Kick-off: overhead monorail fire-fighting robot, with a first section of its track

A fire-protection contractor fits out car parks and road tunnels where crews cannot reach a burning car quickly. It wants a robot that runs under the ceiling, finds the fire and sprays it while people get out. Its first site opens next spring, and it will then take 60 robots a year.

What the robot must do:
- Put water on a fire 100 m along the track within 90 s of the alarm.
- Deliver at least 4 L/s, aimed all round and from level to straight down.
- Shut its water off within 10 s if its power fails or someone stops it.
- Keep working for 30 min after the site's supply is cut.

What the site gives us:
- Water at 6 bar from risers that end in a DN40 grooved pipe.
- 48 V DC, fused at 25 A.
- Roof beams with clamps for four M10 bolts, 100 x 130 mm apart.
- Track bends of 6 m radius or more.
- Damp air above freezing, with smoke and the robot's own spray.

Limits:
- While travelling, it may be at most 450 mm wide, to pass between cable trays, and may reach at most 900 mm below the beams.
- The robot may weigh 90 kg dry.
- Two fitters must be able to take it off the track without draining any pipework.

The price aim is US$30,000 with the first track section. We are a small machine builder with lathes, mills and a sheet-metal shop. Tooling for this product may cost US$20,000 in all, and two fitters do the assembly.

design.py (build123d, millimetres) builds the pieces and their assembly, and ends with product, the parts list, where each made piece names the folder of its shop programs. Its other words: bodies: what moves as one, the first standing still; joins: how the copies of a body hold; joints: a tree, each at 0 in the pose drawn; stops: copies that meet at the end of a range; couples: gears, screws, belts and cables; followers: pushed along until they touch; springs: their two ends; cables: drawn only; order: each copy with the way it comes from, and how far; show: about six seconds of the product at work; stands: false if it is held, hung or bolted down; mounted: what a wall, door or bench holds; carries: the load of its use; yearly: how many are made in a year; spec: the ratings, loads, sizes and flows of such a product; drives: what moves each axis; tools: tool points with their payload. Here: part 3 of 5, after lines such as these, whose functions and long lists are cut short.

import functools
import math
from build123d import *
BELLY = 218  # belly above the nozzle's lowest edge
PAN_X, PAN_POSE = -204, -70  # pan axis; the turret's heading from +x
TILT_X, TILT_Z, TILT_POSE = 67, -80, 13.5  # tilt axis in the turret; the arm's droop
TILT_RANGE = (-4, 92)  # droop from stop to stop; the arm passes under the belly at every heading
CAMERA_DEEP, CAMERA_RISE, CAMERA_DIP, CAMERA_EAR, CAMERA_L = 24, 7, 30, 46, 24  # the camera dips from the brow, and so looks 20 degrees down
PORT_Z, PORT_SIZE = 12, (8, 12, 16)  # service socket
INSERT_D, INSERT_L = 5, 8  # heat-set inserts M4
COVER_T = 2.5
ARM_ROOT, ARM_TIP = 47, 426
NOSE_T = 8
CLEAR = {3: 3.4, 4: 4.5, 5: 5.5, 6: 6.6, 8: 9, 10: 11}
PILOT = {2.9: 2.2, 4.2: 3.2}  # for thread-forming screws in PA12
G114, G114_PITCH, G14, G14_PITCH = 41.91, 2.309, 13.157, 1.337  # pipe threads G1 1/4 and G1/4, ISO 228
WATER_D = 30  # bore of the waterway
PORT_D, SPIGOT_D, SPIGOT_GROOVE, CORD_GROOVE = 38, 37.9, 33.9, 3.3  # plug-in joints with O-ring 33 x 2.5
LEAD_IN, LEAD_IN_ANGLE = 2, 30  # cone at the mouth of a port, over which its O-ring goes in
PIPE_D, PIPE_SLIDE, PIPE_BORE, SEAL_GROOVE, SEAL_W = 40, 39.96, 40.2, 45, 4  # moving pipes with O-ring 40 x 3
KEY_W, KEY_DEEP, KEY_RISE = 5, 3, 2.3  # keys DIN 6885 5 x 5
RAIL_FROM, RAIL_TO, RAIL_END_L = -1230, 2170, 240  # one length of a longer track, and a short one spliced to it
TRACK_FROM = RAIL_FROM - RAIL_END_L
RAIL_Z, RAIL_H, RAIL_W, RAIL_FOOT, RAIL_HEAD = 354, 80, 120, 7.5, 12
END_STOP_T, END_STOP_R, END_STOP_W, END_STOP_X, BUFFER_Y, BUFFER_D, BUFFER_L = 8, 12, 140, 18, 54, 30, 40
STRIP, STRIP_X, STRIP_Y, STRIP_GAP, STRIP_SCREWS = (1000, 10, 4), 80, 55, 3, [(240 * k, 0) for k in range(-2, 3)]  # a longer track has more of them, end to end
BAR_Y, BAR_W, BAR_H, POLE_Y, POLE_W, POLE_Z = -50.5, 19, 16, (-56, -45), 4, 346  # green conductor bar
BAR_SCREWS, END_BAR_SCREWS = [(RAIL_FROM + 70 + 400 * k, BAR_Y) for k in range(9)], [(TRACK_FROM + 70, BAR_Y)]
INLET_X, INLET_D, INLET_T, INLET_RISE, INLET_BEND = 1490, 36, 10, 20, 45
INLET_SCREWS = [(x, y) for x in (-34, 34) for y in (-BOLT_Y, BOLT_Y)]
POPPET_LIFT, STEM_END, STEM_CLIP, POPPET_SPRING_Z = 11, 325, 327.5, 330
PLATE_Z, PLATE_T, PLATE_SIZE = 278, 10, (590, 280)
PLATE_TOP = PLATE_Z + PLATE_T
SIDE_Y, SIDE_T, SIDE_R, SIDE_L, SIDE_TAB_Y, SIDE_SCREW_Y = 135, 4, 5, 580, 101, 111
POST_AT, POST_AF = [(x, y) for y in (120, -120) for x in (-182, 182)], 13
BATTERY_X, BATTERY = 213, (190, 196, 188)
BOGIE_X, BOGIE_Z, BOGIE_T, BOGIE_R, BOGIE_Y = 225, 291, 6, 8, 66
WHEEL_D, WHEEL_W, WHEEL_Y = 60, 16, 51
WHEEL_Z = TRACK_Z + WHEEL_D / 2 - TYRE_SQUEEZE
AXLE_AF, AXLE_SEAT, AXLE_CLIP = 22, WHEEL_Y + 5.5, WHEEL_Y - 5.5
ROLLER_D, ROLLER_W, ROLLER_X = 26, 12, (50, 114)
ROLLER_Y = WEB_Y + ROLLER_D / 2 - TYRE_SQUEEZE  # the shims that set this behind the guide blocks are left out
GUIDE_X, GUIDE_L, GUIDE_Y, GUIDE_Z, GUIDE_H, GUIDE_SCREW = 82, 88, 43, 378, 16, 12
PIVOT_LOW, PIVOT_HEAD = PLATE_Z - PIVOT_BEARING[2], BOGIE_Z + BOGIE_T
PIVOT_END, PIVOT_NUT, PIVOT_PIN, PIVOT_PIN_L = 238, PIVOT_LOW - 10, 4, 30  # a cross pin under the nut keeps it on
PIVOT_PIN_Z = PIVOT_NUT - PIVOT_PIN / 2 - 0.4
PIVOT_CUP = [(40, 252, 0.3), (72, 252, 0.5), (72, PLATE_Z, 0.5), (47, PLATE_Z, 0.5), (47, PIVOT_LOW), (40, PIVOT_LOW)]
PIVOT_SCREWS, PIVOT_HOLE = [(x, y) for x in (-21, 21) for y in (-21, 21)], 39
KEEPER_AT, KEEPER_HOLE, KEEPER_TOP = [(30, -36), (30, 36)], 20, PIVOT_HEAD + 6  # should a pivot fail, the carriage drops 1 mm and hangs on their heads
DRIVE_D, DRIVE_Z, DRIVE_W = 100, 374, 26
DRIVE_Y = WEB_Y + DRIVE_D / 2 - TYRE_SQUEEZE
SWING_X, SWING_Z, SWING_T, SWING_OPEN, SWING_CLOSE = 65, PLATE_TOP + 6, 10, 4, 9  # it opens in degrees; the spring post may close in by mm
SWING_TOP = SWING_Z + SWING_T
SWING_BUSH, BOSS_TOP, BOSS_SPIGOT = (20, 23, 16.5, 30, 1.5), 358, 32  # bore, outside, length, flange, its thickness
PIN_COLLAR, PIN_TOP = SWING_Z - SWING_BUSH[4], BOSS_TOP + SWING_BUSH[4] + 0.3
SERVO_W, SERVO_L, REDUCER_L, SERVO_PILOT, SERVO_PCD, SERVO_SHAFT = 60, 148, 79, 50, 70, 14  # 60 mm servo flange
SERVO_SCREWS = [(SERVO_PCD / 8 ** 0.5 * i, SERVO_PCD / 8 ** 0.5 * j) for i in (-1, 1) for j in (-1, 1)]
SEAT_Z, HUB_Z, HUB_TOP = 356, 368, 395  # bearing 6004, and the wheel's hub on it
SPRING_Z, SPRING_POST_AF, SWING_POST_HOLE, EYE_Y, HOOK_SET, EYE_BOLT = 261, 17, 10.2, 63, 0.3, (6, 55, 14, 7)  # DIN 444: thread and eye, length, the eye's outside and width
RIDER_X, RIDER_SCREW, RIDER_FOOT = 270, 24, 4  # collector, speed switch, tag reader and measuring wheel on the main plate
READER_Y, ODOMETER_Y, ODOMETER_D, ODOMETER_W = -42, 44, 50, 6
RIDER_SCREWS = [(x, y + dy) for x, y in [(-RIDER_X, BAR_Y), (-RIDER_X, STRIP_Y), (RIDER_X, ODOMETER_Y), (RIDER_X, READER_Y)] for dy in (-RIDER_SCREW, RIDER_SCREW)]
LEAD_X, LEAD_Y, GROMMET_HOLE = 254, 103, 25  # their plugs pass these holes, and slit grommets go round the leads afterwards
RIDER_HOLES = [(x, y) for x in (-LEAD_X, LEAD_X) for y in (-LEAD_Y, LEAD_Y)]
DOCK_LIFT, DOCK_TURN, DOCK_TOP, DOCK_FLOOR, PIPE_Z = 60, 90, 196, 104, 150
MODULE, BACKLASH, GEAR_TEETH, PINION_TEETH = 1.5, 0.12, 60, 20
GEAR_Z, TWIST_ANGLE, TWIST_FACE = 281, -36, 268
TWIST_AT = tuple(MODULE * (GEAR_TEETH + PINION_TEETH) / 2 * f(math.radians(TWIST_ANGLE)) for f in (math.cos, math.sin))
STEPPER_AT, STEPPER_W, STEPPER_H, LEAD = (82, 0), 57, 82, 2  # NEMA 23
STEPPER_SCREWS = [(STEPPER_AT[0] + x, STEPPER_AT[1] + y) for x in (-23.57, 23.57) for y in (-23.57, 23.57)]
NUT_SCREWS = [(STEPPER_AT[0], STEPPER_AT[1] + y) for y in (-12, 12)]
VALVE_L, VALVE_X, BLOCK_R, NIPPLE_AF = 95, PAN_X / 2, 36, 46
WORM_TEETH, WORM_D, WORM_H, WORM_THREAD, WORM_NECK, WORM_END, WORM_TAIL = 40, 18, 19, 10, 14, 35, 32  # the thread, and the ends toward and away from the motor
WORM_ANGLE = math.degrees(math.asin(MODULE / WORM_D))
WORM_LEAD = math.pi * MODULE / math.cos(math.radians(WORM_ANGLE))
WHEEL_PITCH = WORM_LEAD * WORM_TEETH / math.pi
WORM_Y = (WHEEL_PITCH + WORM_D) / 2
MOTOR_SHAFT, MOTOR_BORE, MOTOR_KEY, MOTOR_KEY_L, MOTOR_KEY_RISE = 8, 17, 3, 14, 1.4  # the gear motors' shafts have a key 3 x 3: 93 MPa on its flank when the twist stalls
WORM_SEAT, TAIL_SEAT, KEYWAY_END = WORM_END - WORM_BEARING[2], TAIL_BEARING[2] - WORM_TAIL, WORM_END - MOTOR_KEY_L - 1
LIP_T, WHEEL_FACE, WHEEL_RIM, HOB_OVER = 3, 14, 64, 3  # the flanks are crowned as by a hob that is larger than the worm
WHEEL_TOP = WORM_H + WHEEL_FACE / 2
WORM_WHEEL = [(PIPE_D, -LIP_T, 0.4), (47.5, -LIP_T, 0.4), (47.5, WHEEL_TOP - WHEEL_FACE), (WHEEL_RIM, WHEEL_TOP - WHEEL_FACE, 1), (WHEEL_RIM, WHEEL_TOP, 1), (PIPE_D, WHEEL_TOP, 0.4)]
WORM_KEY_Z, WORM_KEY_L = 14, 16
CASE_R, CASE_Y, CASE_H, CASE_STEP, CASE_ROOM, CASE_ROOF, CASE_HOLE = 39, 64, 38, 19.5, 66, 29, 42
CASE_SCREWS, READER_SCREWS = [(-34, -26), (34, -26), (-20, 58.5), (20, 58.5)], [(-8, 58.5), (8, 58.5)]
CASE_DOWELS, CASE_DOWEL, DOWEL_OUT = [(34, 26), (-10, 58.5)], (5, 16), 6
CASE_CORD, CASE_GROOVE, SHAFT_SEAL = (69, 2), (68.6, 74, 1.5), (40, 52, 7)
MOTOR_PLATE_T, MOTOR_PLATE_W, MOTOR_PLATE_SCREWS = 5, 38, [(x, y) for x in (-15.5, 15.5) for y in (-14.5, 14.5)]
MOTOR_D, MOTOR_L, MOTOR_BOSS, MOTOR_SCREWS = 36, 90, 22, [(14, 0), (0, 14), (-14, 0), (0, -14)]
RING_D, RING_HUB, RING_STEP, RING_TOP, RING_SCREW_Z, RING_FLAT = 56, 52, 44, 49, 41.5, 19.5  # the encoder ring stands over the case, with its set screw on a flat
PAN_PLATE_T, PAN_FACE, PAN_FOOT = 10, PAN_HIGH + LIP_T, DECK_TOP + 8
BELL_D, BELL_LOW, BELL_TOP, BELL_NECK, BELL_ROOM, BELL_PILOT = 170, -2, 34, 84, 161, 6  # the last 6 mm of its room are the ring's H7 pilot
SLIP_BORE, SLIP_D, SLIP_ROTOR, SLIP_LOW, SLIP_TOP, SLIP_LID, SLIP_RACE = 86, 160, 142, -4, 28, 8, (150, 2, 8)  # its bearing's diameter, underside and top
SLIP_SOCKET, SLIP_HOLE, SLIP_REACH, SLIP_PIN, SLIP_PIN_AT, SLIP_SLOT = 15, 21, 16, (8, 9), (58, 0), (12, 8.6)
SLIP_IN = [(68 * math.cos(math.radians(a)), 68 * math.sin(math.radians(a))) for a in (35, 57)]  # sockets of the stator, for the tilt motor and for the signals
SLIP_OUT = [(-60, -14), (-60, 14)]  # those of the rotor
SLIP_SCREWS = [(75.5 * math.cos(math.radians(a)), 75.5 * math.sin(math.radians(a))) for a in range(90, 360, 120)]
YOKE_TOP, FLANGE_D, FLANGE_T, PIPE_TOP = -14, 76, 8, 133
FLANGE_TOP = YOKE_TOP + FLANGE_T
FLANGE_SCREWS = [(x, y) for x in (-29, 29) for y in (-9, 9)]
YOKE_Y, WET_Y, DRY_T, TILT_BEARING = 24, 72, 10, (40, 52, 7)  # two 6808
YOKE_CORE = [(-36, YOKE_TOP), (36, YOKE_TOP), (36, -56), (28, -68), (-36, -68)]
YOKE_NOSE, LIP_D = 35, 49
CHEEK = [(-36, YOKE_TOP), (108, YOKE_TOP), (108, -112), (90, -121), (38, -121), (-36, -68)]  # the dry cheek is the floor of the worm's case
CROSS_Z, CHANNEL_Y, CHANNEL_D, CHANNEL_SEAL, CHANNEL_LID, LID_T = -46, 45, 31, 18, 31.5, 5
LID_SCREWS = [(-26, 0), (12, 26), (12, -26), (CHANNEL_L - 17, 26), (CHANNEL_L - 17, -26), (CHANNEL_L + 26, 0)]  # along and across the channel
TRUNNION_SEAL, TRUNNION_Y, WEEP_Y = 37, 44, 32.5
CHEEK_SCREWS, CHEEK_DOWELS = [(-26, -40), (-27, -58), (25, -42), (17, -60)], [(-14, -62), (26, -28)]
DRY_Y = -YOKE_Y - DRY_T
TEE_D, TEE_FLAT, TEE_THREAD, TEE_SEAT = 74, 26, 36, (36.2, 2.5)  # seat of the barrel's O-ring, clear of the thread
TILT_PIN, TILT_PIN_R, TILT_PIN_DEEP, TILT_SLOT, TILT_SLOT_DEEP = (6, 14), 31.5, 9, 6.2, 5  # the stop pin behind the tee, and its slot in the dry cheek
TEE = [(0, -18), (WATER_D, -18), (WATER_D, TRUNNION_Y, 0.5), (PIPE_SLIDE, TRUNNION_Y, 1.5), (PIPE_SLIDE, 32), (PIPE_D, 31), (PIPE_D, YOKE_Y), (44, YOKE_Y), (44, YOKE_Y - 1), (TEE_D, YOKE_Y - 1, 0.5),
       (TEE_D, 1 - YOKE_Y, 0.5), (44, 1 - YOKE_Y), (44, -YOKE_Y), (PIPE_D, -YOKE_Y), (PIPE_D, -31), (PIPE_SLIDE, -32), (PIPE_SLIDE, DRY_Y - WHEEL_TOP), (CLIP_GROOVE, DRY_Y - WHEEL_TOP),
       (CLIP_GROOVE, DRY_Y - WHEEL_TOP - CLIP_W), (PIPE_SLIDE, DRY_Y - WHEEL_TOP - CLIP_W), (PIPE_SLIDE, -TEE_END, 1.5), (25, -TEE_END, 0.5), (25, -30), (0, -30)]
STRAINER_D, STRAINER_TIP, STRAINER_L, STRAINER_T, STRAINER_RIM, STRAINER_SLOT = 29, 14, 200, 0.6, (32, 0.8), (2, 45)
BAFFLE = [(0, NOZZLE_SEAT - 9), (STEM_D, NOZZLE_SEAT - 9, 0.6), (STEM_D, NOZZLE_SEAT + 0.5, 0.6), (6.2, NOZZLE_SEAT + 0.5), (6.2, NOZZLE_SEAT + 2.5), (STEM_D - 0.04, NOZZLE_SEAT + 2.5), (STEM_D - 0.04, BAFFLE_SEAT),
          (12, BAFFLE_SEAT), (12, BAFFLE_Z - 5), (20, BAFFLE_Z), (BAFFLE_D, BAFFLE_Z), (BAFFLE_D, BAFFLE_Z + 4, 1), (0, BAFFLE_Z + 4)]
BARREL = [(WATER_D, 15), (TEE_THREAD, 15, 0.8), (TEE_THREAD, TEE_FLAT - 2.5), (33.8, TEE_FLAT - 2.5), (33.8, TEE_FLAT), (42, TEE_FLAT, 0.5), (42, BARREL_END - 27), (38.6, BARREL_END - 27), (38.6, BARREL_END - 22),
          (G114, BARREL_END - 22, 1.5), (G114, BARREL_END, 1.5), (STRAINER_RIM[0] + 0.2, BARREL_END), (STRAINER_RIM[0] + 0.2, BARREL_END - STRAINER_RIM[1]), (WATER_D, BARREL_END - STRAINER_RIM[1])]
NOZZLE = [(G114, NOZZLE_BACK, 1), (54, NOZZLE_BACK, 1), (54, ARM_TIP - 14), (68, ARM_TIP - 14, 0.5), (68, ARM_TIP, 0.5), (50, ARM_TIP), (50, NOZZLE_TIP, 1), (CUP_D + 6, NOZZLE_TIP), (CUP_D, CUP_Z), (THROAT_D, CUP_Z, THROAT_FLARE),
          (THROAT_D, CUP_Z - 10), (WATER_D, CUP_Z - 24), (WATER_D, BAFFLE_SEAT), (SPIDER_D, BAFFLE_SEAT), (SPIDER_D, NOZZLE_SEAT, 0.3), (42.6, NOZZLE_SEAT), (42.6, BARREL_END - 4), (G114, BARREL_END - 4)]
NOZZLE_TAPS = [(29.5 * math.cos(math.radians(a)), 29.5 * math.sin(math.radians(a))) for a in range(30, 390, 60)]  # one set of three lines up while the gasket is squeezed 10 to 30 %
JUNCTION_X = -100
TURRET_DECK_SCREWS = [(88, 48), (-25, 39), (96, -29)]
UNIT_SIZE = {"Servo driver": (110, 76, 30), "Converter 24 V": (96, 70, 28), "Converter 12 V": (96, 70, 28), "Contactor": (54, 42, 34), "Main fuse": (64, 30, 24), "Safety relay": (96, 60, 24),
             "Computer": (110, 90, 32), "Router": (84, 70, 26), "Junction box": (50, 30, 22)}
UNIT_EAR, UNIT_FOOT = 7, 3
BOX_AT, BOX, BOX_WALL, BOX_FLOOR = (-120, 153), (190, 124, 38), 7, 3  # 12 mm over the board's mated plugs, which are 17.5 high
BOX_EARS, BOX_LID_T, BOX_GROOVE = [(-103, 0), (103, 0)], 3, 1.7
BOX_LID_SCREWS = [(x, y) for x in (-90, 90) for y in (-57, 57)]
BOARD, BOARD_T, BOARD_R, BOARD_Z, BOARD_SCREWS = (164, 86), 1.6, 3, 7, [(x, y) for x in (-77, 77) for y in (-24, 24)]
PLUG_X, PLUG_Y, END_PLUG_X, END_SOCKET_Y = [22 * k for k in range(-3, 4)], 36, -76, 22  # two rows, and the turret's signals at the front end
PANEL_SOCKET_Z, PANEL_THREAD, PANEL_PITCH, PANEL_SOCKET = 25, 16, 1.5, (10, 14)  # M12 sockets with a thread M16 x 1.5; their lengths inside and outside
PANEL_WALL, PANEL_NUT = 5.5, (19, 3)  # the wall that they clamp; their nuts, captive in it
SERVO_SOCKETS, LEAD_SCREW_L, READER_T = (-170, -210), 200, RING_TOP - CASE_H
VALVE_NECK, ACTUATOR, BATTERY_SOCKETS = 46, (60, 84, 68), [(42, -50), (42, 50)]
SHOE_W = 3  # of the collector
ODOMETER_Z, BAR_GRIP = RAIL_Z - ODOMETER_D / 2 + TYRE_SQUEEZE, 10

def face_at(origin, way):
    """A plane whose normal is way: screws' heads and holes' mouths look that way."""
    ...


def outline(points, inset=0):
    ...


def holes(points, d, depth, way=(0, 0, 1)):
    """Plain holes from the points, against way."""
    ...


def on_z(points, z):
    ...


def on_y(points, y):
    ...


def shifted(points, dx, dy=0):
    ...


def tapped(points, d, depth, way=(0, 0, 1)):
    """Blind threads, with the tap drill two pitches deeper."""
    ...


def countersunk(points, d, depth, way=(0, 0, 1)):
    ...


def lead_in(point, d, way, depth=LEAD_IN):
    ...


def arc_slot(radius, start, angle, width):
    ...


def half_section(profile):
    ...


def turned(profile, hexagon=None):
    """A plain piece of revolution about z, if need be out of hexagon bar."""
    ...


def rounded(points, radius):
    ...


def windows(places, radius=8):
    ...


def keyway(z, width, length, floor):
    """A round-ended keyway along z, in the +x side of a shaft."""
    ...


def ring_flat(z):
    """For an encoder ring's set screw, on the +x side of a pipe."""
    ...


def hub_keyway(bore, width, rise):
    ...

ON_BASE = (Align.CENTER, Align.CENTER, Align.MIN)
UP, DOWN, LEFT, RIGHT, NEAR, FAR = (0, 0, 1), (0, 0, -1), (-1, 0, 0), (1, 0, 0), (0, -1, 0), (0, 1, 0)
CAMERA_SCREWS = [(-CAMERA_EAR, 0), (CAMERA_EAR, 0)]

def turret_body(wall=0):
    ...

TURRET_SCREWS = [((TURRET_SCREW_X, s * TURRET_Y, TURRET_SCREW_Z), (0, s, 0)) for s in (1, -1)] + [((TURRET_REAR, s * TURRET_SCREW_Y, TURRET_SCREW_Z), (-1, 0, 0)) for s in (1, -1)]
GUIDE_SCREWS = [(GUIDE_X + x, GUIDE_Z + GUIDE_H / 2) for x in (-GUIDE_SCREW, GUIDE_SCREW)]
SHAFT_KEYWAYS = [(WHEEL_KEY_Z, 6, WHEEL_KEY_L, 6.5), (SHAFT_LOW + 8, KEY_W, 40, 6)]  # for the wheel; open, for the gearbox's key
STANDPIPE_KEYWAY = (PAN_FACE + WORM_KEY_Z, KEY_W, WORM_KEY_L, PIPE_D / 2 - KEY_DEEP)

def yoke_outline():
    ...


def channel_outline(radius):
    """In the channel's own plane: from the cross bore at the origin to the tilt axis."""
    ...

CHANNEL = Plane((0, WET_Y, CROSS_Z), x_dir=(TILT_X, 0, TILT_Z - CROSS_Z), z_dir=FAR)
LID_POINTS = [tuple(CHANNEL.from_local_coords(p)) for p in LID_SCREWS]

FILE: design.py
def make_pan_body():
    """The wet half of the yoke: water comes down the middle, crosses, and runs along the cheek to the trunnion."""
    axis = lambda y: [(TILT_X, y, TILT_Z)]
    with BuildPart() as body:
        extrude(Plane.XZ.offset(-YOKE_Y) * yoke_outline(), amount=WET_Y - YOKE_Y, dir=FAR)
        extrude(Plane.XZ * outline(YOKE_CORE), amount=YOKE_Y, both=True)
        holes([(0, 0, YOKE_TOP)], PORT_D, 11.5)
        lead_in((0, 0, YOKE_TOP), PORT_D, UP)
        holes([(0, 0, YOKE_TOP)], WATER_D + 2, 38)
        holes([(0, WET_Y, CROSS_Z)], WATER_D, WET_Y + 6, FAR)
        extrude(CHANNEL * channel_outline(CHANNEL_D / 2), amount=CHANNEL_Y - WET_Y, mode=Mode.SUBTRACT)
        extrude(CHANNEL * (channel_outline(CHANNEL_SEAL + CORD_GROOVE) - channel_outline(CHANNEL_SEAL)), amount=2, dir=NEAR, mode=Mode.SUBTRACT)
        for d, depth in ((TILT_BEARING[1], TILT_BEARING[2]), (LIP_D, TILT_BEARING[2] + LIP_T), (PIPE_BORE, TRUNNION_Y + 3 - YOKE_Y)):
            holes(axis(YOKE_Y), d, depth, NEAR)
        lead_in(*axis(YOKE_Y), TILT_BEARING[1], NEAR, LEAD_IN / 2)
        holes(axis(TRUNNION_SEAL), SEAL_GROOVE, SEAL_W, NEAR)
        holes([(TILT_X, WEEP_Y, TILT_Z - YOKE_NOSE)], 2.5, 12, DOWN)
        tapped(LID_POINTS, 5, 13, FAR)
        tapped(on_y(CHEEK_SCREWS, -YOKE_Y), 5, 12, NEAR)
        holes(on_y(CHEEK_DOWELS, -YOKE_Y), 4, 7, NEAR)
        tapped(on_z(FLANGE_SCREWS + TURRET_DECK_SCREWS[:2], YOKE_TOP), 5, 14)
    return body.part


def make_channel_lid():
    with BuildPart() as lid:
        extrude(channel_outline(CHANNEL_LID), amount=LID_T)
        holes(on_z(LID_SCREWS, LID_T), CLEAR[5], LID_T)
    return lid.part


TILT_CASE_SCREWS, TILT_CASE_DOWELS = shifted(CASE_SCREWS, TILT_X, TILT_Z), shifted(CASE_DOWELS, TILT_X, TILT_Z)
TILT_WAY = Plane((TILT_X, -YOKE_Y, TILT_Z), RIGHT, FAR) * arc_slot(TILT_PIN_R, 180 + TILT_RANGE[0], TILT_RANGE[1] - TILT_RANGE[0], TILT_SLOT)


def make_dry_cheek():
    with BuildPart() as cheek:
        extrude(Plane.XZ.offset(YOKE_Y) * rounded(CHEEK, 4), amount=DRY_T, dir=NEAR)
        holes([(TILT_X, -YOKE_Y, TILT_Z)], TILT_BEARING[1], TILT_BEARING[2], FAR)
        holes([(TILT_X, -YOKE_Y, TILT_Z)], LIP_D, DRY_T, FAR)
        extrude(TILT_WAY, amount=TILT_SLOT_DEEP, dir=NEAR, mode=Mode.SUBTRACT)
        countersunk(on_y(CHEEK_SCREWS, DRY_Y), 5, DRY_T, NEAR)
        holes(on_y(CHEEK_DOWELS, -YOKE_Y), 4, 6, FAR)
        holes(on_y(TILT_CASE_SCREWS, DRY_Y), 5, DRY_T, NEAR)
        holes(on_y(TILT_CASE_DOWELS, DRY_Y), CASE_DOWEL[0], DRY_T, NEAR)
        tapped(on_z(TURRET_DECK_SCREWS[2:], YOKE_TOP), 5, 14)
    return cheek.part


TEE_KEYWAY = (DRY_Y - WORM_KEY_Z, KEY_W, WORM_KEY_L, PIPE_D / 2 - KEY_DEEP)
TILT_PIN_AT = (-TILT_PIN_R, 0, 1 - YOKE_Y)


def make_tee():
    """Along z, its wet end up; the barrel leaves along +x."""
    with BuildPart() as tee:
        revolve(half_section(TEE), Axis.Z)
        split(bisect_by=Plane.YZ.offset(TEE_FLAT), keep=Keep.BOTTOM)
        holes([(TEE_FLAT, 0, 0)], *TEE_SEAT, RIGHT)
        holes([(TEE_FLAT, 0, 0)], TEE_THREAD, 15, RIGHT)  # M36 x 1.5
        holes([(TEE_FLAT, 0, 0)], TEE_THREAD - 1.5, 18, RIGHT)
        extrude(keyway(*TEE_KEYWAY), amount=5, mode=Mode.SUBTRACT)
        extrude(ring_flat(DRY_Y - RING_SCREW_Z), amount=1, mode=Mode.SUBTRACT)
        holes([TILT_PIN_AT], TILT_PIN[0], TILT_PIN_DEEP, DOWN)
    return tee.part


def make_barrel():
    return turned(BARREL)


def make_nozzle():
    with BuildPart() as nozzle:
        revolve(half_section(NOZZLE), Axis.Z)
        tapped(on_z(NOZZLE_TAPS, ARM_TIP), 4, 9)
    return nozzle.part


def make_baffle():
    return turned(BAFFLE)


def turret_deck_outline():
    with BuildPart(mode=Mode.PRIVATE) as room:
        add(turret_body(COVER_T))
        split(bisect_by=Plane.XY.offset(YOKE_TOP), keep=Keep.BOTTOM)
    with BuildSketch() as plan:
        add(Pos(0, 0, -YOKE_TOP) * room.faces().sort_by(Axis.Z)[-1])
        offset(amount=-0.2, kind=Kind.INTERSECTION)
        fillet(plan.vertices(), 4)
    return plan.sketch


JUNCTION_SCREWS = [(JUNCTION_X, side * (UNIT_SIZE["Junction box"][0] / 2 + UNIT_EAR)) for side in (-1, 1)]


def make_turret_deck():
    with BuildPart() as deck:
        extrude(Plane.XY.offset(YOKE_TOP) * turret_deck_outline(), amount=FLANGE_T, dir=UP)
        holes([(0, 0, FLANGE_TOP)], FLANGE_D + 0.4, FLANGE_T)
        holes(on_z(SLIP_OUT, FLANGE_TOP), SLIP_HOLE, FLANGE_T)
        extrude(Plane.XY.offset(YOKE_TOP) * windows([(*SLIP_PIN_AT, *SLIP_SLOT)], 3), amount=FLANGE_T, mode=Mode.SUBTRACT)
        holes(on_z(JUNCTION_SCREWS, FLANGE_TOP), 4, FLANGE_T)
        countersunk(on_z(TURRET_DECK_SCREWS, FLANGE_TOP), 5, FLANGE_T)
        for point, way in TURRET_SCREWS:
            tapped([Vector(point) - Vector(way) * (COVER_T + 0.2)], 4, 9, way)
    return deck.part


# ======== Control box

ROW_SOCKETS = {(k, row): ((x, row * BOX[1] / 2, PANEL_SOCKET_Z), (0, row, 0)) for row in (-1, 1) for k, x in enumerate(PLUG_X)}
PANEL_SOCKETS = [*ROW_SOCKETS.values(), ((-BOX[0] / 2, END_SOCKET_Y, PANEL_SOCKET_Z), LEFT)]


def box_seal_outline(inset):
    with BuildSketch() as way:
        RectangleRounded(BOX[0] - 2 * inset, BOX[1] - 2 * inset, 28 - inset)
    return way.sketch


def make_control_box():
    with BuildPart() as box:
        extrude(windows([(0, 0, *BOX[:2])], 6), amount=BOX[2])
        extrude(windows([(0, 0, 2 * BOX_EARS[1][0] + 16, 24)], 6), amount=UNIT_FOOT + 1)
        extrude(Plane.XY.offset(BOX_FLOOR) * box_seal_outline(BOX_WALL), amount=BOX[2], mode=Mode.SUBTRACT)
        extrude(Plane.XY.offset(BOX[2]) * (box_seal_outline(2) - box_seal_outline(2 + CORD_GROOVE)), amount=BOX_GROOVE, dir=DOWN, mode=Mode.SUBTRACT)
        with Locations(*on_z(BOARD_SCREWS, BOX_FLOOR)):
            Cylinder(4, BOARD_Z - BOX_FLOOR, align=ON_BASE)
        holes(on_z(BOARD_SCREWS, BOARD_Z), PILOT[2.9], BOARD_Z - 1.2)
        holes(on_z(BOX_LID_SCREWS, BOX[2]), PILOT[4.2], 14)
        holes(on_z(BOX_EARS, UNIT_FOOT + 1), 4.8, UNIT_FOOT + 1)
        for point, way in PANEL_SOCKETS:
            holes([point], PANEL_THREAD + 0.3, PANEL_SOCKET[0] + 1, way)
            with BuildSketch(face_at(point, way).offset(-PANEL_WALL)):
                RegularPolygon(PANEL_NUT[0] / 2 + 0.2, 6, major_radius=False, rotation=90)
            extrude(amount=-2 * PANEL_NUT[1], mode=Mode.SUBTRACT)
    return box.part


def make_control_lid():
    with BuildPart() as lid:
        extrude(windows([(0, 0, BOX[0] + BOX_LID_T, BOX[1] + BOX_LID_T)], 6), amount=BOX_LID_T)
        holes(on_z(BOX_LID_SCREWS, BOX_LID_T), 4.8, BOX_LID_T)
    return lid.part


def make_control_board():
    with BuildPart() as board:
        extrude(windows([(0, 0, *BOARD)], BOARD_R), amount=BOARD_T)
        holes(on_z(BOARD_SCREWS, BOARD_T), 3.2, BOARD_T)
    return board.part


# ======== Standard parts

def screw(d, length, head, key=0):
    """Its head's corners run outward from the shank and back to the axis."""
    with BuildPart() as piece:
        revolve(half_section([(0, -length), (d, -length, 0.1 * d), *head]), Axis.Z)
        if key:
            with BuildSketch(Plane.XY.offset(head[-1][1])):
                RegularPolygon(key / 2, 6, major_radius=False)
            extrude(amount=-0.4 * d, mode=Mode.SUBTRACT)
    return piece.part


def cap_screw(d, length):
    head, key = {3: (5.5, 2.5), 4: (7, 3), 5: (8.5, 4), 6: (10, 5), 8: (13, 6)}[d]
    return screw(d, length, [(d, 0), (head, 0), (head, d, 0.08 * d), (0, d)], key)


def button_screw(d, length):
    head, top = {4: 7.6, 5: 9.5, 8: 14}[d], 0.55 * d
    return screw(d, length, [(d, 0), (head, 0), (head, 0.2 * top), (0.8 * head, 0.65 * top), (0.5 * head, top), (0, top)], 0.6 * d)


def flat_screw(d, length):
    return screw(d, length, [(d, -0.62 * d), (2.24 * d, 0), (0, 0)], 0.6 * d)


def set_screw(d, length):
    return screw(d, length, [(d, 0), (0, 0)], d / 2)


def tapping_screw(d, length):
    head, top = {2.9: (5.5, 2.4), 4.2: (8, 3.5)}[d]
    return screw(d, length, [(d, 0), (head, 0), (head, top, 0.4 * top), (0, top)], 0.6 * d)


def hex_bolt(d, length, across=13, top=5.3):
    return turned([(0, -length), (d, -length, 0.6), (d, 0), (1.16 * across, 0), (1.16 * across, top, 0.8), (0, top)], across)


def eye_bolt(d, length, eye, width):
    """The middle of its eye is the origin, and the shank points to -z."""
    with BuildPart() as bolt:
        revolve(half_section([(0, -length), (d, -length, 0.1 * d), (d, 0), (0, 0)]), Axis.Z)
        Cylinder(eye / 2, width, rotation=(90, 0, 0))
        holes([(0, width / 2, 0)], d, width, FAR)
    return bolt.part


def nut(d, across, height):
    edge = min(0.07 * across, 0.2 * height)
    return turned([(d, 0), (1.16 * across, 0, edge), (1.16 * across, height, edge), (d, height)], across)


def ring(bore, outside, height):
    return turned([(bore, 0), (outside, 0), (outside, height), (bore, height)])


def dowel(d, length):
    return turned([(0, 0), (d, 0, 0.1 * d), (d, length, 0.1 * d), (0, length)])


def clinch_nut():
    return turned([(6, -0.9), (8.7, -0.9), (8.7, 0), (11, 0), (11, 4), (6, 4)])


def insert():
    return turned([(4, -INSERT_L), (INSERT_D, -INSERT_L), (INSERT_D, 0), (4, 0)])


def o_ring(bore, cord):
    return Torus((bore + cord) / 2, cord / 2)


def lip_seal(bore, outside, height):
    """A U-cup whose heel stands on z = 0; its lips are drawn as they are before fitting."""
    middle = (bore + outside) / 2
    return turned([(bore + 0.6, 0), (outside - 0.4, 0), (outside + 0.4, height - 1), (outside - 1, height), (middle + 2, height), (middle, height / 2), (middle - 2, height), (bore + 1, height), (bore - 1.2, height - 1)])


def slit(piece, gap):
    """A ring that is cut open on its -x side."""
    with BuildPart() as cut:
        add(piece)
        Box(100, gap, 100, align=(Align.MAX, Align.CENTER, Align.CENTER), mode=Mode.SUBTRACT)
    return cut.part


def shaft_seal(bore, outside, width):
    """With a dust lip. Its air side stands on z = 0, and the lips are drawn as they sit on the shaft."""
    return turned([(bore + 3, 0), (outside, 0, 0.5), (outside, width, 0.5), (outside - 3, width), (outside - 3, 2), (bore + 4, 2), (bore + 5, width - 0.5), (bore + 3, width - 0.5), (bore - 0.3, width - 2),
                   (bore + 2.4, 1.8), (bore, 0.8), (bore, 0.3)])


def cord_seal(outside, inside, cord=2.5):
    """An O-ring that lies in a groove which is not round, on z = 0."""
    with BuildPart() as seal:
        extrude(outside - inside, amount=cord)
        fillet(seal.edges().filter_by(Plane.XY), 0.45 * cord)
    return seal.part


def inner_ring(bore, outside, width):
    return ring(bore, bore + 0.32 * (outside - bore), width)


def outer_ring(bore, outside, width):
    """With its balls and seals, which stand back from the faces."""
    seal, race = bore + 0.32 * (outside - bore) + 0.6, bore + 0.72 * (outside - bore)
    return turned([(seal, 0.3), (race, 0.3), (race, 0), (outside, 0, 0.3), (outside, width, 0.3), (race, width), (race, width - 0.3), (seal, width - 0.3)])


def circlip(groove, width, thickness, gap):
    """Its gap is at -x. A negative width makes it a ring for a bore."""
    with BuildPart() as clip:
        with BuildSketch():
            Circle(max(groove / 2, groove / 2 + width))
            Circle(min(groove / 2, groove / 2 + width), mode=Mode.SUBTRACT)
            Rectangle(groove, gap, align=(Align.MAX, Align.CENTER), mode=Mode.SUBTRACT)
        extrude(amount=thickness)
    return clip.part


def key(width, length):
    with BuildPart() as piece:
        with BuildSketch():
            SlotOverall(length, width, rotation=90)
        extrude(amount=width)
    return piece.part


def flanged_bush(bore, outside, length, flange, thickness):
    """The flange stands on z = 0."""
    return turned([(bore, thickness - length), (outside, thickness - length, 0.5), (outside, 0), (flange, 0), (flange, thickness), (bore, thickness, 0.5)])


# ======== Bought units

def block(length, width, height, radius=3):
    with BuildPart() as case:
        extrude(windows([(0, 0, length, width)], radius), amount=height)
    return case.part


def load_wheel():
    half = WHEEL_W / 2
    return turned([(22, -5.2), (35, -5.2), (35, -half), (48, -half), (48, half), (35, half), (35, 5.2), (22, 5.2)])


def load_tyre():
    half = WHEEL_W / 2
    return turned([(48, -half), (WHEEL_D, -half, 1.5), (WHEEL_D, half, 1.5), (48, half)])


def roller_stud():
    return screw(8, 14, [(8, 0), (14, 0), (14, 1), (10, 1), (10, ROLLER_W - 1), (14, ROLLER_W - 1), (14, ROLLER_W + 1), (0, ROLLER_W + 1)], 4)


def guide_roller():
    return turned([(10.1, 1.1), (ROLLER_D, 1.1, 1), (ROLLER_D, ROLLER_W + 1, 1), (14.4, ROLLER_W + 1), (14.4, ROLLER_W - 1.1), (10.1, ROLLER_W - 1.1)])


def drive_hub():
    top = DRIVE_Z + DRIVE_W
    with BuildPart() as hub:
        revolve(half_section([(20, HUB_Z, 0.5), (27, HUB_Z), (30, DRIVE_Z), (80, DRIVE_Z), (80, top), (70, top), (66, HUB_TOP), (20, HUB_TOP)]), Axis.Z)
        extrude(hub_keyway(20, 6, 2.8), amount=top, mode=Mode.SUBTRACT)
    return hub.part


def drive_tyre():
    return turned([(80, DRIVE_Z), (DRIVE_D, DRIVE_Z, 2), (DRIVE_D, DRIVE_Z + DRIVE_W, 2), (80, DRIVE_Z + DRIVE_W)])


def servo_reducer():
    with BuildPart() as reducer:
        for z, depth in ((0, 14), (22 - REDUCER_L, 22)):
            extrude(Plane.XY.offset(z) * windows([(0, 0, SERVO_W, SERVO_W)], 4), amount=-depth)
        with Locations((0, 0, -REDUCER_L)):
            Cylinder(SERVO_W / 2 - 1, REDUCER_L, align=ON_BASE)
        Cylinder(SERVO_PILOT / 2, 3, align=ON_BASE)
        holes([(0, 0, 3)], SERVO_SHAFT + 0.1, 23)
        holes(on_z(SERVO_SCREWS, 0), 5, 11)
    return reducer.part


def servo_motor():
    """With its brake and encoder, and their two sockets on +x."""
    with BuildPart() as motor:
        extrude(Plane.XY.offset(-REDUCER_L) * windows([(0, 0, SERVO_W, SERVO_W)], 8), amount=-SERVO_L)
        with Locations(*[(SERVO_W / 2, 0, z) for z in SERVO_SOCKETS]):
            Box(20, 18, 16)
    return motor.part


def servo_shaft():
    with BuildPart() as shaft:
        revolve(half_section([(0, -19.9), (SERVO_SHAFT - 0.01, -19.9), (SERVO_SHAFT - 0.01, 35, 0.5), (0, 35)]), Axis.Z)
        extrude(keyway(19, KEY_W, 22, 4), amount=KEY_W)
    return shaft.part


def gear_motor():
    with BuildPart() as motor:
        revolve(half_section([(0, -MOTOR_L), (MOTOR_D - 0.2, -MOTOR_L, 1), (MOTOR_D - 0.2, -33), (MOTOR_D, -33), (MOTOR_D, 0, 0.4), (MOTOR_BOSS, 0), (MOTOR_BOSS, 2.5), (0, 2.5)]), Axis.Z)
        holes([(0, 0, 2.5)], MOTOR_SHAFT + 0.2, 9.5)
        holes(on_z(MOTOR_SCREWS, 0), 3, 7)
    return motor.part


def gear_motor_shaft():
    with BuildPart() as shaft:
        revolve(half_section([(0, -7), (MOTOR_SHAFT, -7), (MOTOR_SHAFT, 20, 0.4), (0, 20)]), Axis.Z)
        extrude(keyway(MOTOR_PLATE_T + MOTOR_KEY_L / 2, MOTOR_KEY, MOTOR_KEY_L, 2.2), amount=MOTOR_KEY)
    return shaft.part


def worm_wheel():
    """Its throat and its teeth wrap round the worm."""
    r, base = WHEEL_PITCH / 2, WHEEL_PITCH / 2 * math.cos(math.radians(20))
    involute = lambda at: math.tan(math.acos(base / at)) - math.acos(base / at)
    flank = [Vector(at, 0).rotate(Axis.Z, math.degrees(math.pi / 2 / WORM_TEETH + BACKLASH / WHEEL_PITCH + involute(at) - involute(r))) for at in (r - MODULE, r, r + 1.3 * MODULE)]
    with BuildSketch() as section:
        with BuildLine():
            Polyline((r - 1.25 * MODULE, 0), (r - 1.25 * MODULE, flank[0].Y), flank[0])
            ThreePointArc(*flank)
            Line(flank[-1], (flank[-1].X, 0))
            mirror(about=Plane.XZ)
        make_face()
    gap = Location((0, 0, WORM_H), (-WORM_ANGLE, 0, 0)) * revolve(section.sketch, Axis((WORM_Y + HOB_OVER, 0, 0), FAR))
    with BuildPart() as wheel:
        revolve(half_section(WORM_WHEEL), Axis.Z)
        with Locations((0, 0, WORM_H)):
            Torus(WORM_Y, WORM_D / 2 - MODULE, mode=Mode.SUBTRACT)
        with PolarLocations(0, WORM_TEETH):
            add(gap, mode=Mode.SUBTRACT)
        extrude(hub_keyway(PIPE_D, KEY_W, KEY_RISE), amount=WHEEL_TOP + 1, both=True, mode=Mode.SUBTRACT)
    return wheel.part


def stepper():
    with BuildPart() as motor:
        add(block(STEPPER_W, STEPPER_W, STEPPER_H, 4))
        holes([(0, 0, STEPPER_H)], 10.1, 20)
        holes(on_z(shifted(STEPPER_SCREWS, -STEPPER_AT[0]), STEPPER_H), CLEAR[4], STEPPER_H)
    return motor.part


def lead_screw():
    return dowel(10, LEAD_SCREW_L)


def lead_nut():
    with BuildPart() as piece:
        revolve(half_section([(10, -20), (18, -20, 0.5), (18, -9), (32, -9, 0.5), (32, 0, 0.5), (10, 0)]), Axis.Z)
        holes(on_z(shifted(NUT_SCREWS, -STEPPER_AT[0]), 0), 4, 9)
    return piece.part


def valve_body():
    """Along x, with its actuator down."""
    half = VALVE_L / 2
    with BuildPart() as body:
        extrude(Plane.YZ * outline([(28 * math.cos(a * math.pi / 3), 28 * math.sin(a * math.pi / 3)) for a in range(6)]), amount=half, both=True)
        Cylinder(31, 52, rotation=(0, 90, 0))
        with Locations((0, 0, -VALVE_NECK)):
            Cylinder(15, VALVE_NECK, align=ON_BASE)
        extrude(Plane.XY.offset(-VALVE_NECK) * windows([(0, 0, *ACTUATOR[:2])], 8), amount=-ACTUATOR[2])
        Sphere(25, mode=Mode.SUBTRACT)
        holes([(half, 0, 0)], WATER_D + 2, VALVE_L, RIGHT)
        holes([(half, 0, 0)], G114, 18, RIGHT)
        holes([(-half, 0, 0)], G114, 18, LEFT)
        holes([(0, 0, 0)], 12.1, VALVE_NECK + 12.1)
    return body.part


def valve_ball():
    with BuildPart() as ball:
        Sphere(24.95)
        with Locations((0, 0, -VALVE_NECK - 12)):
            Cylinder(6, VALVE_NECK, align=ON_BASE)
        holes([(30, 0, 0)], WATER_D + 2, 60, RIGHT)
    return ball.part


def strainer():
    """The face of its rim is z = 0."""
    (rim, rim_t), (width, length) = STRAINER_RIM, STRAINER_SLOT
    with BuildPart() as cone:
        revolve(half_section([(0, -STRAINER_L), (STRAINER_TIP, -STRAINER_L), (STRAINER_D, -rim_t), (rim, -rim_t), (rim, 0), (STRAINER_D - 2 * STRAINER_T, 0),
                              (STRAINER_TIP - 2 * STRAINER_T, STRAINER_T - STRAINER_L), (0, STRAINER_T - STRAINER_L)]), Axis.Z)
        with Locations(*[(0, 0, -STRAINER_L / 2 + (k - 1.5) * (length + 3)) for k in range(4)]):
            with PolarLocations(0, 6, angular_range=180):
                Box(rim, width, length, mode=Mode.SUBTRACT)
    return cone.part


def pressure_sensor():
    return turned([(4, -9), (G14, -9, 0.8), (G14, 0), (25, 0, 1.5), (25, 9, 1.5), (20, 9), (20, 38, 2), (12, 38), (12, 46), (0, 46), (0, 2), (4, 2)], 22)


def encoder_ring():
    """In the worm drive's frame."""
    low = CASE_H + 0.5
    with BuildPart() as hub:
        revolve(half_section([(PIPE_D, low, 0.4), (RING_HUB, low), (RING_HUB, RING_STEP), (RING_D, RING_STEP), (RING_D, RING_TOP, 1), (PIPE_D, RING_TOP)]), Axis.Z)
        holes([(RING_HUB / 2, 0, RING_SCREW_Z)], 4, 8, RIGHT)
    return hub.part


def slip_stator():
    lid, (race, low, high) = SLIP_TOP - SLIP_LID, SLIP_RACE
    with BuildPart() as stator:
        revolve(half_section([(SLIP_BORE, lid), (SLIP_ROTOR, lid), (SLIP_ROTOR, BELL_LOW), (SLIP_D, BELL_LOW, 0.5), (SLIP_D, SLIP_TOP, 1), (SLIP_BORE, SLIP_TOP, 1)]), Axis.Z)
        holes([(0, 0, high)], race, high - low)
        with Locations(*on_z(SLIP_IN, SLIP_TOP)):
            Cylinder(SLIP_SOCKET / 2, SLIP_REACH, align=ON_BASE)
        holes(on_z(SLIP_SCREWS, SLIP_TOP), 4, 9)
    return stator.part


def slip_rotor():
    top, (race, low, high) = SLIP_TOP - SLIP_LID - 0.1, SLIP_RACE
    with BuildPart() as rotor:
        revolve(half_section([(SLIP_BORE, SLIP_LOW), (SLIP_ROTOR - 0.2, SLIP_LOW), (SLIP_ROTOR - 0.2, top), (SLIP_BORE, top)]), Axis.Z)
        add(Pos(0, 0, low) * ring(SLIP_BORE, race - 0.2, high - low - 0.1))
        with Locations(*on_z(SLIP_OUT, SLIP_LOW - SLIP_REACH)):
            Cylinder(SLIP_SOCKET / 2, SLIP_REACH, align=ON_BASE)
        with Locations((*SLIP_PIN_AT, SLIP_LOW - SLIP_PIN[1])):
            Cylinder(SLIP_PIN[0] / 2, SLIP_PIN[1], align=ON_BASE)
    return rotor.part


def encoder_reader():
    """In the worm drive's frame."""
    with BuildPart() as reader:
        extrude(Plane.XY.offset(CASE_H) * windows([(0, RING_D / 2 + 18, 24, 34)], 2), amount=READER_T)
        holes(on_z(READER_SCREWS, RING_TOP), CLEAR[3], READER_T)
    return reader.part


def battery():
    with BuildPart() as pack:
        add(block(*BATTERY, 6))
        fillet(pack.edges().group_by(Axis.Z)[-1], 3)
        with Locations(*[(x, y, BATTERY[2]) for x, y in BATTERY_SOCKETS]):
            Cylinder(9, 10, align=ON_BASE)
    return pack.part


def flanged_unit(name):
    """A sealed case with an ear at each end."""
    length, height, depth = UNIT_SIZE[name]
    with BuildPart() as case:
        add(block(length, height, depth))
        add(block(length + 4 * UNIT_EAR, 18, UNIT_FOOT))
        holes([(s * (length / 2 + UNIT_EAR), 0, UNIT_FOOT) for s in (-1, 1)], CLEAR[4], UNIT_FOOT)
    return case.part


def rider(body):
    """A unit on a foot that two screws hold to the main plate."""
    with BuildPart() as unit:
        add(block(30, 2 * RIDER_SCREW + 12, RIDER_FOOT))
        add(body)
        holes([(0, y, RIDER_FOOT) for y in (-RIDER_SCREW, RIDER_SCREW)], CLEAR[4], RIDER_FOOT)
    return unit.part

def collector():
    with BuildPart() as arms:
        add(block(30, 26, 36))
        with Locations(*[(0, y - BAR_Y, 0) for y in POLE_Y]):
            Box(30, SHOE_W, POLE_Z - PLATE_TOP, align=ON_BASE)
    return rider(arms.part)


def tag_reader():
    return rider(block(30, 24, 40))


def speed_switch():
    with BuildPart() as switch:
        add(block(30, 26, 24))
        Cylinder(9, RAIL_Z - STRIP[2] - STRIP_GAP - PLATE_TOP, align=ON_BASE)
    return rider(switch.part)


def odometer():
    with BuildPart() as encoder:
        with Locations((0, 12, 0)):
            Box(24, 14, ODOMETER_Z - PLATE_TOP, align=ON_BASE)
        with Locations(face_at((0, 5, ODOMETER_Z - PLATE_TOP), FAR)):
            Cylinder(18, 14, align=ON_BASE)
            Cylinder(3.05, 12, align=ON_BASE, mode=Mode.SUBTRACT)
    return rider(encoder.part)


def measuring_wheel():
    half = ODOMETER_W / 2
    return turned([(0, -half), (ODOMETER_D, -half, 1), (ODOMETER_D, half, 1), (12, half), (12, 4.9), (6, 4.9), (6, 16.9), (0, 16.9)])


def conductor_shroud():
    with BuildPart() as shroud:
        with BuildSketch(Plane.YZ.offset(TRACK_FROM)):
            with Locations((BAR_Y, RAIL_Z - BAR_H / 2)):
                Rectangle(BAR_W, BAR_H)
            with Locations(*[(y, POLE_Z) for y in POLE_Y]):
                Rectangle(POLE_W, BAR_H, align=(Align.CENTER, Align.MAX), mode=Mode.SUBTRACT)
        extrude(amount=RAIL_TO - TRACK_FROM)
        add(conductors(), mode=Mode.SUBTRACT)
        holes(on_z(BAR_SCREWS + END_BAR_SCREWS, RAIL_Z), CLEAR[3], BAR_H)
        holes(on_z(BAR_SCREWS + END_BAR_SCREWS, RAIL_Z - BAR_H), 5.8, BAR_H - BAR_GRIP, DOWN)
    return shroud.part


def conductors():
    with BuildPart() as strips:
        with Locations(*[(TRACK_FROM + 2, y, POLE_Z) for y in POLE_Y]):
            Box(RAIL_TO - TRACK_FROM - 4, POLE_W, 2, align=(Align.MIN, Align.CENTER, Align.MIN))
    return strips.part


def inlet_elbow():
    """Its coupling looks along +y, toward the riser."""
    top = INLET_T + INLET_RISE
    with BuildPart() as elbow:
        add(block(88, 76, INLET_T, 8))
        Cylinder(24, top, align=ON_BASE)
        with BuildSketch(Plane.XY.offset(top)):
            Circle(24)
            Circle(INLET_D / 2, mode=Mode.SUBTRACT)
        revolve(axis=Axis((0, INLET_BEND, top), (-1, 0, 0)), revolution_arc=90)
        with Locations(face_at((0, INLET_BEND, top + INLET_BEND), FAR)):
            add(turned([(INLET_D, 0), (48, 0), (48, 20), (74, 20, 4), (74, 64, 4), (48.3, 64), (48.3, 44), (INLET_D, 44)]))
        with Locations(*[(side * 42, INLET_BEND + 42, top + INLET_BEND) for side in (-1, 1)]):  # the coupling's lugs and bolts
            Box(26, 26, 24)
            Cylinder(5, 50)
        holes([(0, 0, top)], INLET_D, top)
        add(ring(39.6, 47.6, 2.3), mode=Mode.SUBTRACT)
        holes(on_z(INLET_SCREWS, INLET_T), CLEAR[8], INLET_T)
    return elbow.part


def buffer_stud():
    return screw(8, 10, [(8, 0), (BUFFER_D, 0), (BUFFER_D, 2), (0, 2)])


def buffer_rubber():
    return turned([(0, 2), (BUFFER_D, 2), (BUFFER_D, BUFFER_L, 2), (0, BUFFER_L)])


def end_camera():
    """Thermal and visible, side by side; it looks along +z."""
    with BuildPart() as camera:
        extrude(windows([(0, 0, 2 * CAMERA_EAR + 12, 22)], 4), amount=-UNIT_FOOT)
        extrude(windows([(0, 0, 72, 26)], 4), amount=-CAMERA_L)
        with Locations((-16, 0, 0), (16, 0, 0)):
            Cylinder(9, 6, align=ON_BASE)
        holes(on_z(CAMERA_SCREWS, 0), 4.8, UNIT_FOOT)
    return camera.part


def barrel_unit(d, length, bezel):
    """A sensor, lamp or button in a threaded barrel; its bezel stands on z = 0."""
    return turned([(0, -length), (d, -length, 0.5), (d, 0), (bezel, 0), (bezel, 1.5, 0.6), (d - 4, 1.5), (d - 4, 0.7), (0, 0.7)])


def aiming_camera():
    return screw(8, NOSE_T, [(8, 0), (14, 0), (14, 26, 1), (0, 26)])


def service_socket():
    with BuildPart() as socket:
        add(block(*PORT_SIZE, 1))
        extrude(Plane.XY.offset(PORT_SIZE[2]) * windows([(0, 0, 3, 8.6)], 1.4), amount=-7, mode=Mode.SUBTRACT)
    return socket.part


def grommet(wall):
    rim = GROMMET_HOLE + 4
    return slit(turned([(7, -wall - 2), (rim, -wall - 2, 1), (rim, -wall), (GROMMET_HOLE, -wall), (GROMMET_HOLE, 0), (rim, 0), (rim, 2, 0.7), (7, 2)]), 0.3)


def panel_socket():
    inside, outside = PANEL_SOCKET
    return turned([(0, -inside), (PANEL_THREAD, -inside, 0.8), (PANEL_THREAD, 0), (21, 0), (21, 4, 1), (14, 4), (14, outside, 0.5), (12, outside), (12, outside - 6), (0, outside - 6)], 18)


# ======== Where each copy goes, what it moves with, and how it gets there

PLACES, BODIES = {}, {"rail": []}


def toward(frame, way):
    return [round(c, 6) for c in (Location((0, 0, 0), frame.orientation) * Pos(way)).position]


def spot(frame, point=(0, 0, 0)):
    return [round(c, 4) for c in (frame * Pos(point)).position]


def fit(name, body, place):
    PLACES.setdefault(name, []).append(place)
    copy = f"{name}-{len(PLACES[name])}"
    BODIES.setdefault(body, []).append(copy)
    return copy


def put(name, body, *places, way=UP, travel=60):
    """Steps that bring copies to their places; way is in each copy's own frame."""
    steps = {}
    for place in places:
        steps.setdefault(tuple(toward(place, way)), []).append(fit(name, body, place))
    return [{"put": copies, "from": list(side), "travel": travel} for side, copies in steps.items()]


def put_unit(parts, way=UP, travel=60):
    """One step for the parts of a bought unit, each a name, a body and a place."""
    return [{"put": [fit(*part) for part in parts], "from": toward(parts[0][2], way), "travel": travel}]


def put_bearing(name, inner_body, outer_body, place, way=UP, travel=60):
    return put_unit([(f"{name} inner ring", inner_body, place), (f"{name} outer ring", outer_body, place)], way, travel)


def put_screws(name, body, frame, points, way=UP, travel=60):
    return put(name, body, *[frame * Location(face_at(p, way)) for p in points], travel=travel)


def put_group(name, steps, frame=Location(), way=UP, travel=60):
    return [{"group": name, "steps": steps}, {"put": ["@" + name], "from": toward(frame, way), "travel": travel}]


def put_key(name, body, frame, sizes):
    z, _, _, floor = sizes
    return put(name, body, frame * Location(Plane((floor, 0, z), x_dir=(0, 1, 0), z_dir=RIGHT)), travel=30)


def at_z(frame, z, x=0, y=0):
    return frame * Pos(x, y, z)


def in_groove(frame, z, cord=2.5):
    """An O-ring against the flank of its groove at z."""
    return at_z(frame, z + cord / 2)


def facing(frame, point, way):
    return frame * Location(face_at(point, way))


BASE, HALF_TURN = Pos(0, 0, BELLY), Rot(0, 0, 180)
ENDS = {"front": BASE * HALF_TURN, "rear": BASE}
SIDES = {"near": BASE * HALF_TURN, "far": BASE}
BOGIES = {"front": BASE * Pos(-BOGIE_X, 0, 0), "rear": BASE * HALF_TURN * Pos(-BOGIE_X, 0, 0)}
DRIVES = {"near": BASE * Pos(0, -DRIVE_Y, 0), "far": BASE * Pos(0, DRIVE_Y, 0)}
PAN = BASE * Pos(PAN_X, 0, 0)
TURRET = PAN * Rot(0, 0, PAN_POSE)
ARM = TURRET * Location((TILT_X, 0, TILT_Z), (0, TILT_POSE, 0))
TRUNNION, JET = ARM * Location(Plane((0, 0, 0), RIGHT, FAR)), ARM * Location(Plane.YZ)
TILT_AXIS = TURRET * Location(Plane((TILT_X, 0, TILT_Z), RIGHT, FAR))
PAN_DRIVE = PAN * Location(Plane((0, 0, PAN_FACE), FAR, UP))
TILT_DRIVE = TURRET * Location(Plane((TILT_X, DRY_Y, TILT_Z), RIGHT, NEAR))
WORM_AXIS = Location(Plane((0, WORM_Y, WORM_H), FAR, LEFT))
LIFT, SHUT = BASE * Pos(0, 0, -DOCK_LIFT), BASE * Pos(0, 0, -POPPET_LIFT)
SOCKET_FRAME = LIFT * Rot(0, 0, -DOCK_TURN)
VALVE, TWIST = BASE * Pos(VALVE_X, 0, PIPE_Z), LIFT * Pos(*TWIST_AT, 0)
PINION_PHASE = 180 + TWIST_ANGLE - 180 / PINION_TEETH  # a tooth in the socket gear's gap
ODOMETER = facing(BASE, (RIDER_X, ODOMETER_Y, ODOMETER_Z), FAR)
BOX_FRAME = facing(BASE, (BOX_AT[0], SIDE_Y, BOX_AT[1]), FAR)
WHEELS, ROLLERS = {}, {}  # body: its bogie and its axis
END_ROOM = BUFFER_L - END_STOP_X + WHEEL_D / 2 + BOGIE_X
TRAVEL = (TRACK_FROM + END_ROOM, RAIL_TO - END_ROOM)
TRACK_ENDS = {"front": BASE * Pos(TRACK_FROM, 0, 0) * HALF_TURN, "rear": BASE * Pos(RAIL_TO, 0, 0)}


def bogie_steps(end):
    frame, body = BOGIES[end], f"{end} bogie"
    steps = put("Bogie frame", body, frame) + put("Bogie pivot", body, frame, travel=170) + put("Pivot spacer", body, frame, way=DOWN)
    for side, turn in (("left", Rot(0, 0, 0)), ("right", HALF_TURN)):
        axle, guide = facing(frame * turn, (0, 0, WHEEL_Z), FAR), frame * Pos(GUIDE_X, 0, 0) * turn
        wheel, hub = f"{end} {side} wheel", at_z(axle, WHEEL_Y)
        WHEELS[wheel] = (body, hub)
        steps += put_group(wheel, put("Wheel axle", body, axle)
                           + put_unit([("Load wheel tyre", wheel, hub), ("Load wheel", wheel, hub), ("Load wheel inner ring", body, at_z(axle, AXLE_CLIP))], DOWN, 30)
                           + put("Circlip 15", body, at_z(axle, AXLE_CLIP - 1), way=DOWN, travel=20), axle, DOWN, 30)
        steps += put("Nut M12", body, at_z(axle, BOGIE_Y + BOGIE_T), travel=30)
        rollers = []
        for k, x in enumerate(ROLLER_X):
            roller, stud = f"{end} {side} roller {k + 1}", facing(guide, (x - GUIDE_X, ROLLER_Y, GUIDE_Z), DOWN)
            ROLLERS[roller] = (body, stud)
            rollers += put_unit([("Guide roller stud", body, stud), ("Guide roller", roller, stud)], travel=30)
        steps += put_group(f"{end} {side} guide", put("Guide block", body, guide) + rollers, travel=70)
        steps += put_screws("Cap screw M6x20", body, guide, on_y(shifted(GUIDE_SCREWS, -GUIDE_X), BOGIE_Y + BOGIE_T), FAR, 30)
    return (put_group(body, steps, travel=70)
            + put_bearing("Pivot bearing", body, "carriage", at_z(frame, PIVOT_LOW), DOWN, 50)
            + put("Thin nut M20", body, at_z(frame, PIVOT_NUT), way=DOWN, travel=30)
            + put_screws("Pivot pin", body, frame, [(0, -PIVOT_PIN_L / 2, PIVOT_PIN_Z)], FAR, 40)
            + put("Pivot cup", "carriage", frame, way=DOWN)
            + put_screws("Cap screw M5x35", "carriage", frame, on_z(PIVOT_SCREWS, PIVOT_CUP[0][1]), DOWN)
            + put("Keeper", "carriage", *[at_z(frame, 0, x, y) for x, y in KEEPER_AT], travel=20)
            + put_screws("Cap screw M8x25", "carriage", frame, on_z(KEEPER_AT, KEEPER_TOP), travel=30))


def drive_steps(side):
    frame, body, wheel = DRIVES[side], f"{side} swing", f"{side} drive wheel"
    flange, pivot, post = at_z(frame, SWING_Z), frame * Pos(SWING_X, 0, 0), frame * Pos(-SWING_X, 0, 0)
    plate = (put("Swing plate", body, frame) + put("Swing boss", body, pivot, travel=20)
             + put("Swing bush", body, facing(pivot, (0, 0, SWING_Z), DOWN), at_z(pivot, BOSS_TOP), travel=20)
             + put("Spring post", body, post, way=DOWN, travel=30) + put("Nut M10", body, at_z(post, SWING_TOP), travel=20) + put("Drive housing", body, frame))
    motor = flange * HALF_TURN if side == "far" else flange
    return (put("Swing pin", "carriage", pivot, travel=150) + put("Thin nut M20", "carriage", at_z(pivot, PLATE_Z - 10), way=DOWN, travel=30)
            + put_group(body, plate, travel=160)
            + put("Large washer M8", "carriage", at_z(pivot, PIN_TOP)) + put("Button screw M8x16", "carriage", at_z(pivot, PIN_TOP + 2), travel=70)
            + put_unit([("Servo reducer", body, flange), ("Servo motor", body, motor), ("Servo shaft", wheel, flange)], DOWN)
            + put("Drive shaft", wheel, frame, travel=90)
            + put_bearing("Drive bearing", wheel, body, at_z(frame, SEAT_Z), travel=50)
            + put("Circlip 42", body, at_z(frame, HUB_Z), travel=40)
            + put_screws("Cap screw M5x25", body, frame, on_z(SERVO_SCREWS, SWING_TOP + 8), travel=100)  # tightened once the shaft turns freely in its bearing
            + put_key("Key 6x20", wheel, frame, SHAFT_KEYWAYS[0])
            + put_unit([("Drive wheel hub", wheel, frame), ("Drive wheel tyre", wheel, frame)], travel=40)
            + put("Large washer M8", wheel, at_z(frame, HUB_TOP), travel=20)
            + put("Button screw M8x16", wheel, at_z(frame, HUB_TOP + 2), travel=30))


def running_gear_steps():
    steps = put("Main plate", "carriage", BASE)
    for end in BOGIES:
        steps += bogie_steps(end)
    for side in DRIVES:
        steps += drive_steps(side)
    eyes = {f"{side} swing": facing(BASE, (-SWING_X, -inward[1] * EYE_Y, SPRING_Z), inward) for side, inward in (("near", FAR), ("far", NEAR))}
    post = EYE_Y - DRIVE_Y
    for body, eye in eyes.items():
        steps += put_group(f"{body} eye", put("Eye bolt", body, eye) + put("Thin nut M6", body, at_z(eye, post + SPRING_POST_AF / 2), way=DOWN, travel=50), eye, travel=50)
    steps += put("Pinch spring", "near swing", at_z(eyes["near swing"], HOOK_SET) * Rot(0, 0, 90), way=RIGHT)
    for body, eye in eyes.items():
        steps += put("Nut M6", body, facing(eye, (0, 0, post - SPRING_POST_AF / 2), DOWN), travel=30)
    return (steps
            + put("Collector", "carriage", at_z(BASE, PLATE_TOP, -RIDER_X, BAR_Y), travel=140)
            + put("Speed switch", "carriage", at_z(BASE, PLATE_TOP, -RIDER_X, STRIP_Y), travel=140)
            + put("Tag reader", "carriage", at_z(BASE, PLATE_TOP, RIDER_X, READER_Y), travel=140)
            + put_unit([("Odometer", "carriage", at_z(BASE, PLATE_TOP, RIDER_X, ODOMETER_Y)), ("Measuring wheel", "measuring wheel", ODOMETER)], RIGHT)
            + put_screws("Cap screw M4x12", "carriage", BASE, on_z(RIDER_SCREWS, PLATE_TOP + RIDER_FOOT), travel=140)
            + put("Plate grommet", "carriage", *[at_z(BASE, PLATE_TOP, x, y) for x, y in RIDER_HOLES], travel=20)
            + put("Cover post", "carriage", *[at_z(BASE, 0, x, y) for x, y in POST_AT], travel=140))


def worm_steps(joint, frame, fixed, turning, pose):
    """Wheel, case, worm, motor and encoder of one joint; pose is the wheel's angle in the drive's frame."""
    wheel, axis, body = frame * Rot(0, 0, pose), frame * WORM_AXIS, f"{joint} worm"
    worm, plate = axis * Rot(0, 0, -WORM_TEETH * pose), at_z(axis, WORM_END)
    face = facing(plate, (0, 0, MOTOR_PLATE_T), DOWN)
    motor = (put("Motor plate", fixed, plate)
             + put_unit([("Gear motor", fixed, face), ("Gear motor shaft", body, facing(worm, (0, 0, WORM_END + MOTOR_PLATE_T), DOWN))], DOWN, 30)
             + put_screws("Flat screw M3x10", fixed, plate, on_z(MOTOR_SCREWS, 0), DOWN, 30))
    case = (put("Worm case", fixed, frame) + put_bearing("Tail bearing", body, fixed, at_z(axis, -WORM_TAIL), travel=80)
            + put("O-ring 69x2", fixed, at_z(frame, CASE_GROOVE[2] / 2), way=DOWN, travel=20))
    return (put("Dowel 5x16", fixed, *[at_z(frame, DOWEL_OUT - CASE_DOWEL[1], x, y) for x, y in CASE_DOWELS], travel=30)
            + put_key("Key 5x16", turning, wheel, (WORM_KEY_Z, *STANDPIPE_KEYWAY[1:]))
            + put("Worm wheel", turning, wheel, travel=80)
            + put("Circlip 40", turning, at_z(wheel, WHEEL_TOP))
            + put_group(f"{joint} case", case, frame, travel=80)
            + put_screws("Cap screw M5x45", fixed, frame, on_z(CASE_SCREWS, CASE_H), travel=80)
            + put("Shaft seal", fixed, facing(frame, (0, 0, CASE_H), DOWN), way=DOWN, travel=40)
            + [step | {"lead": WORM_LEAD, "at": spot(axis)} for step in put("Worm", body, worm, travel=80)]
            + put_bearing("Worm bearing", body, fixed, at_z(axis, WORM_SEAT), travel=20)
            + put_group(f"{joint} motor", motor, axis, travel=30)
            + put_screws("Cap screw M3x10", fixed, plate, on_z(MOTOR_PLATE_SCREWS, MOTOR_PLATE_T), travel=110)
            + put("Encoder ring", turning, wheel, travel=50) + put_screws("Set screw M4x6", turning, wheel, [(RING_FLAT + 6, 0, RING_SCREW_Z)], RIGHT, 15)
            + put("Encoder reader", fixed, frame, travel=40)
            + put_screws("Cap screw M3x16", fixed, frame, on_z(READER_SCREWS, RING_TOP), travel=40))
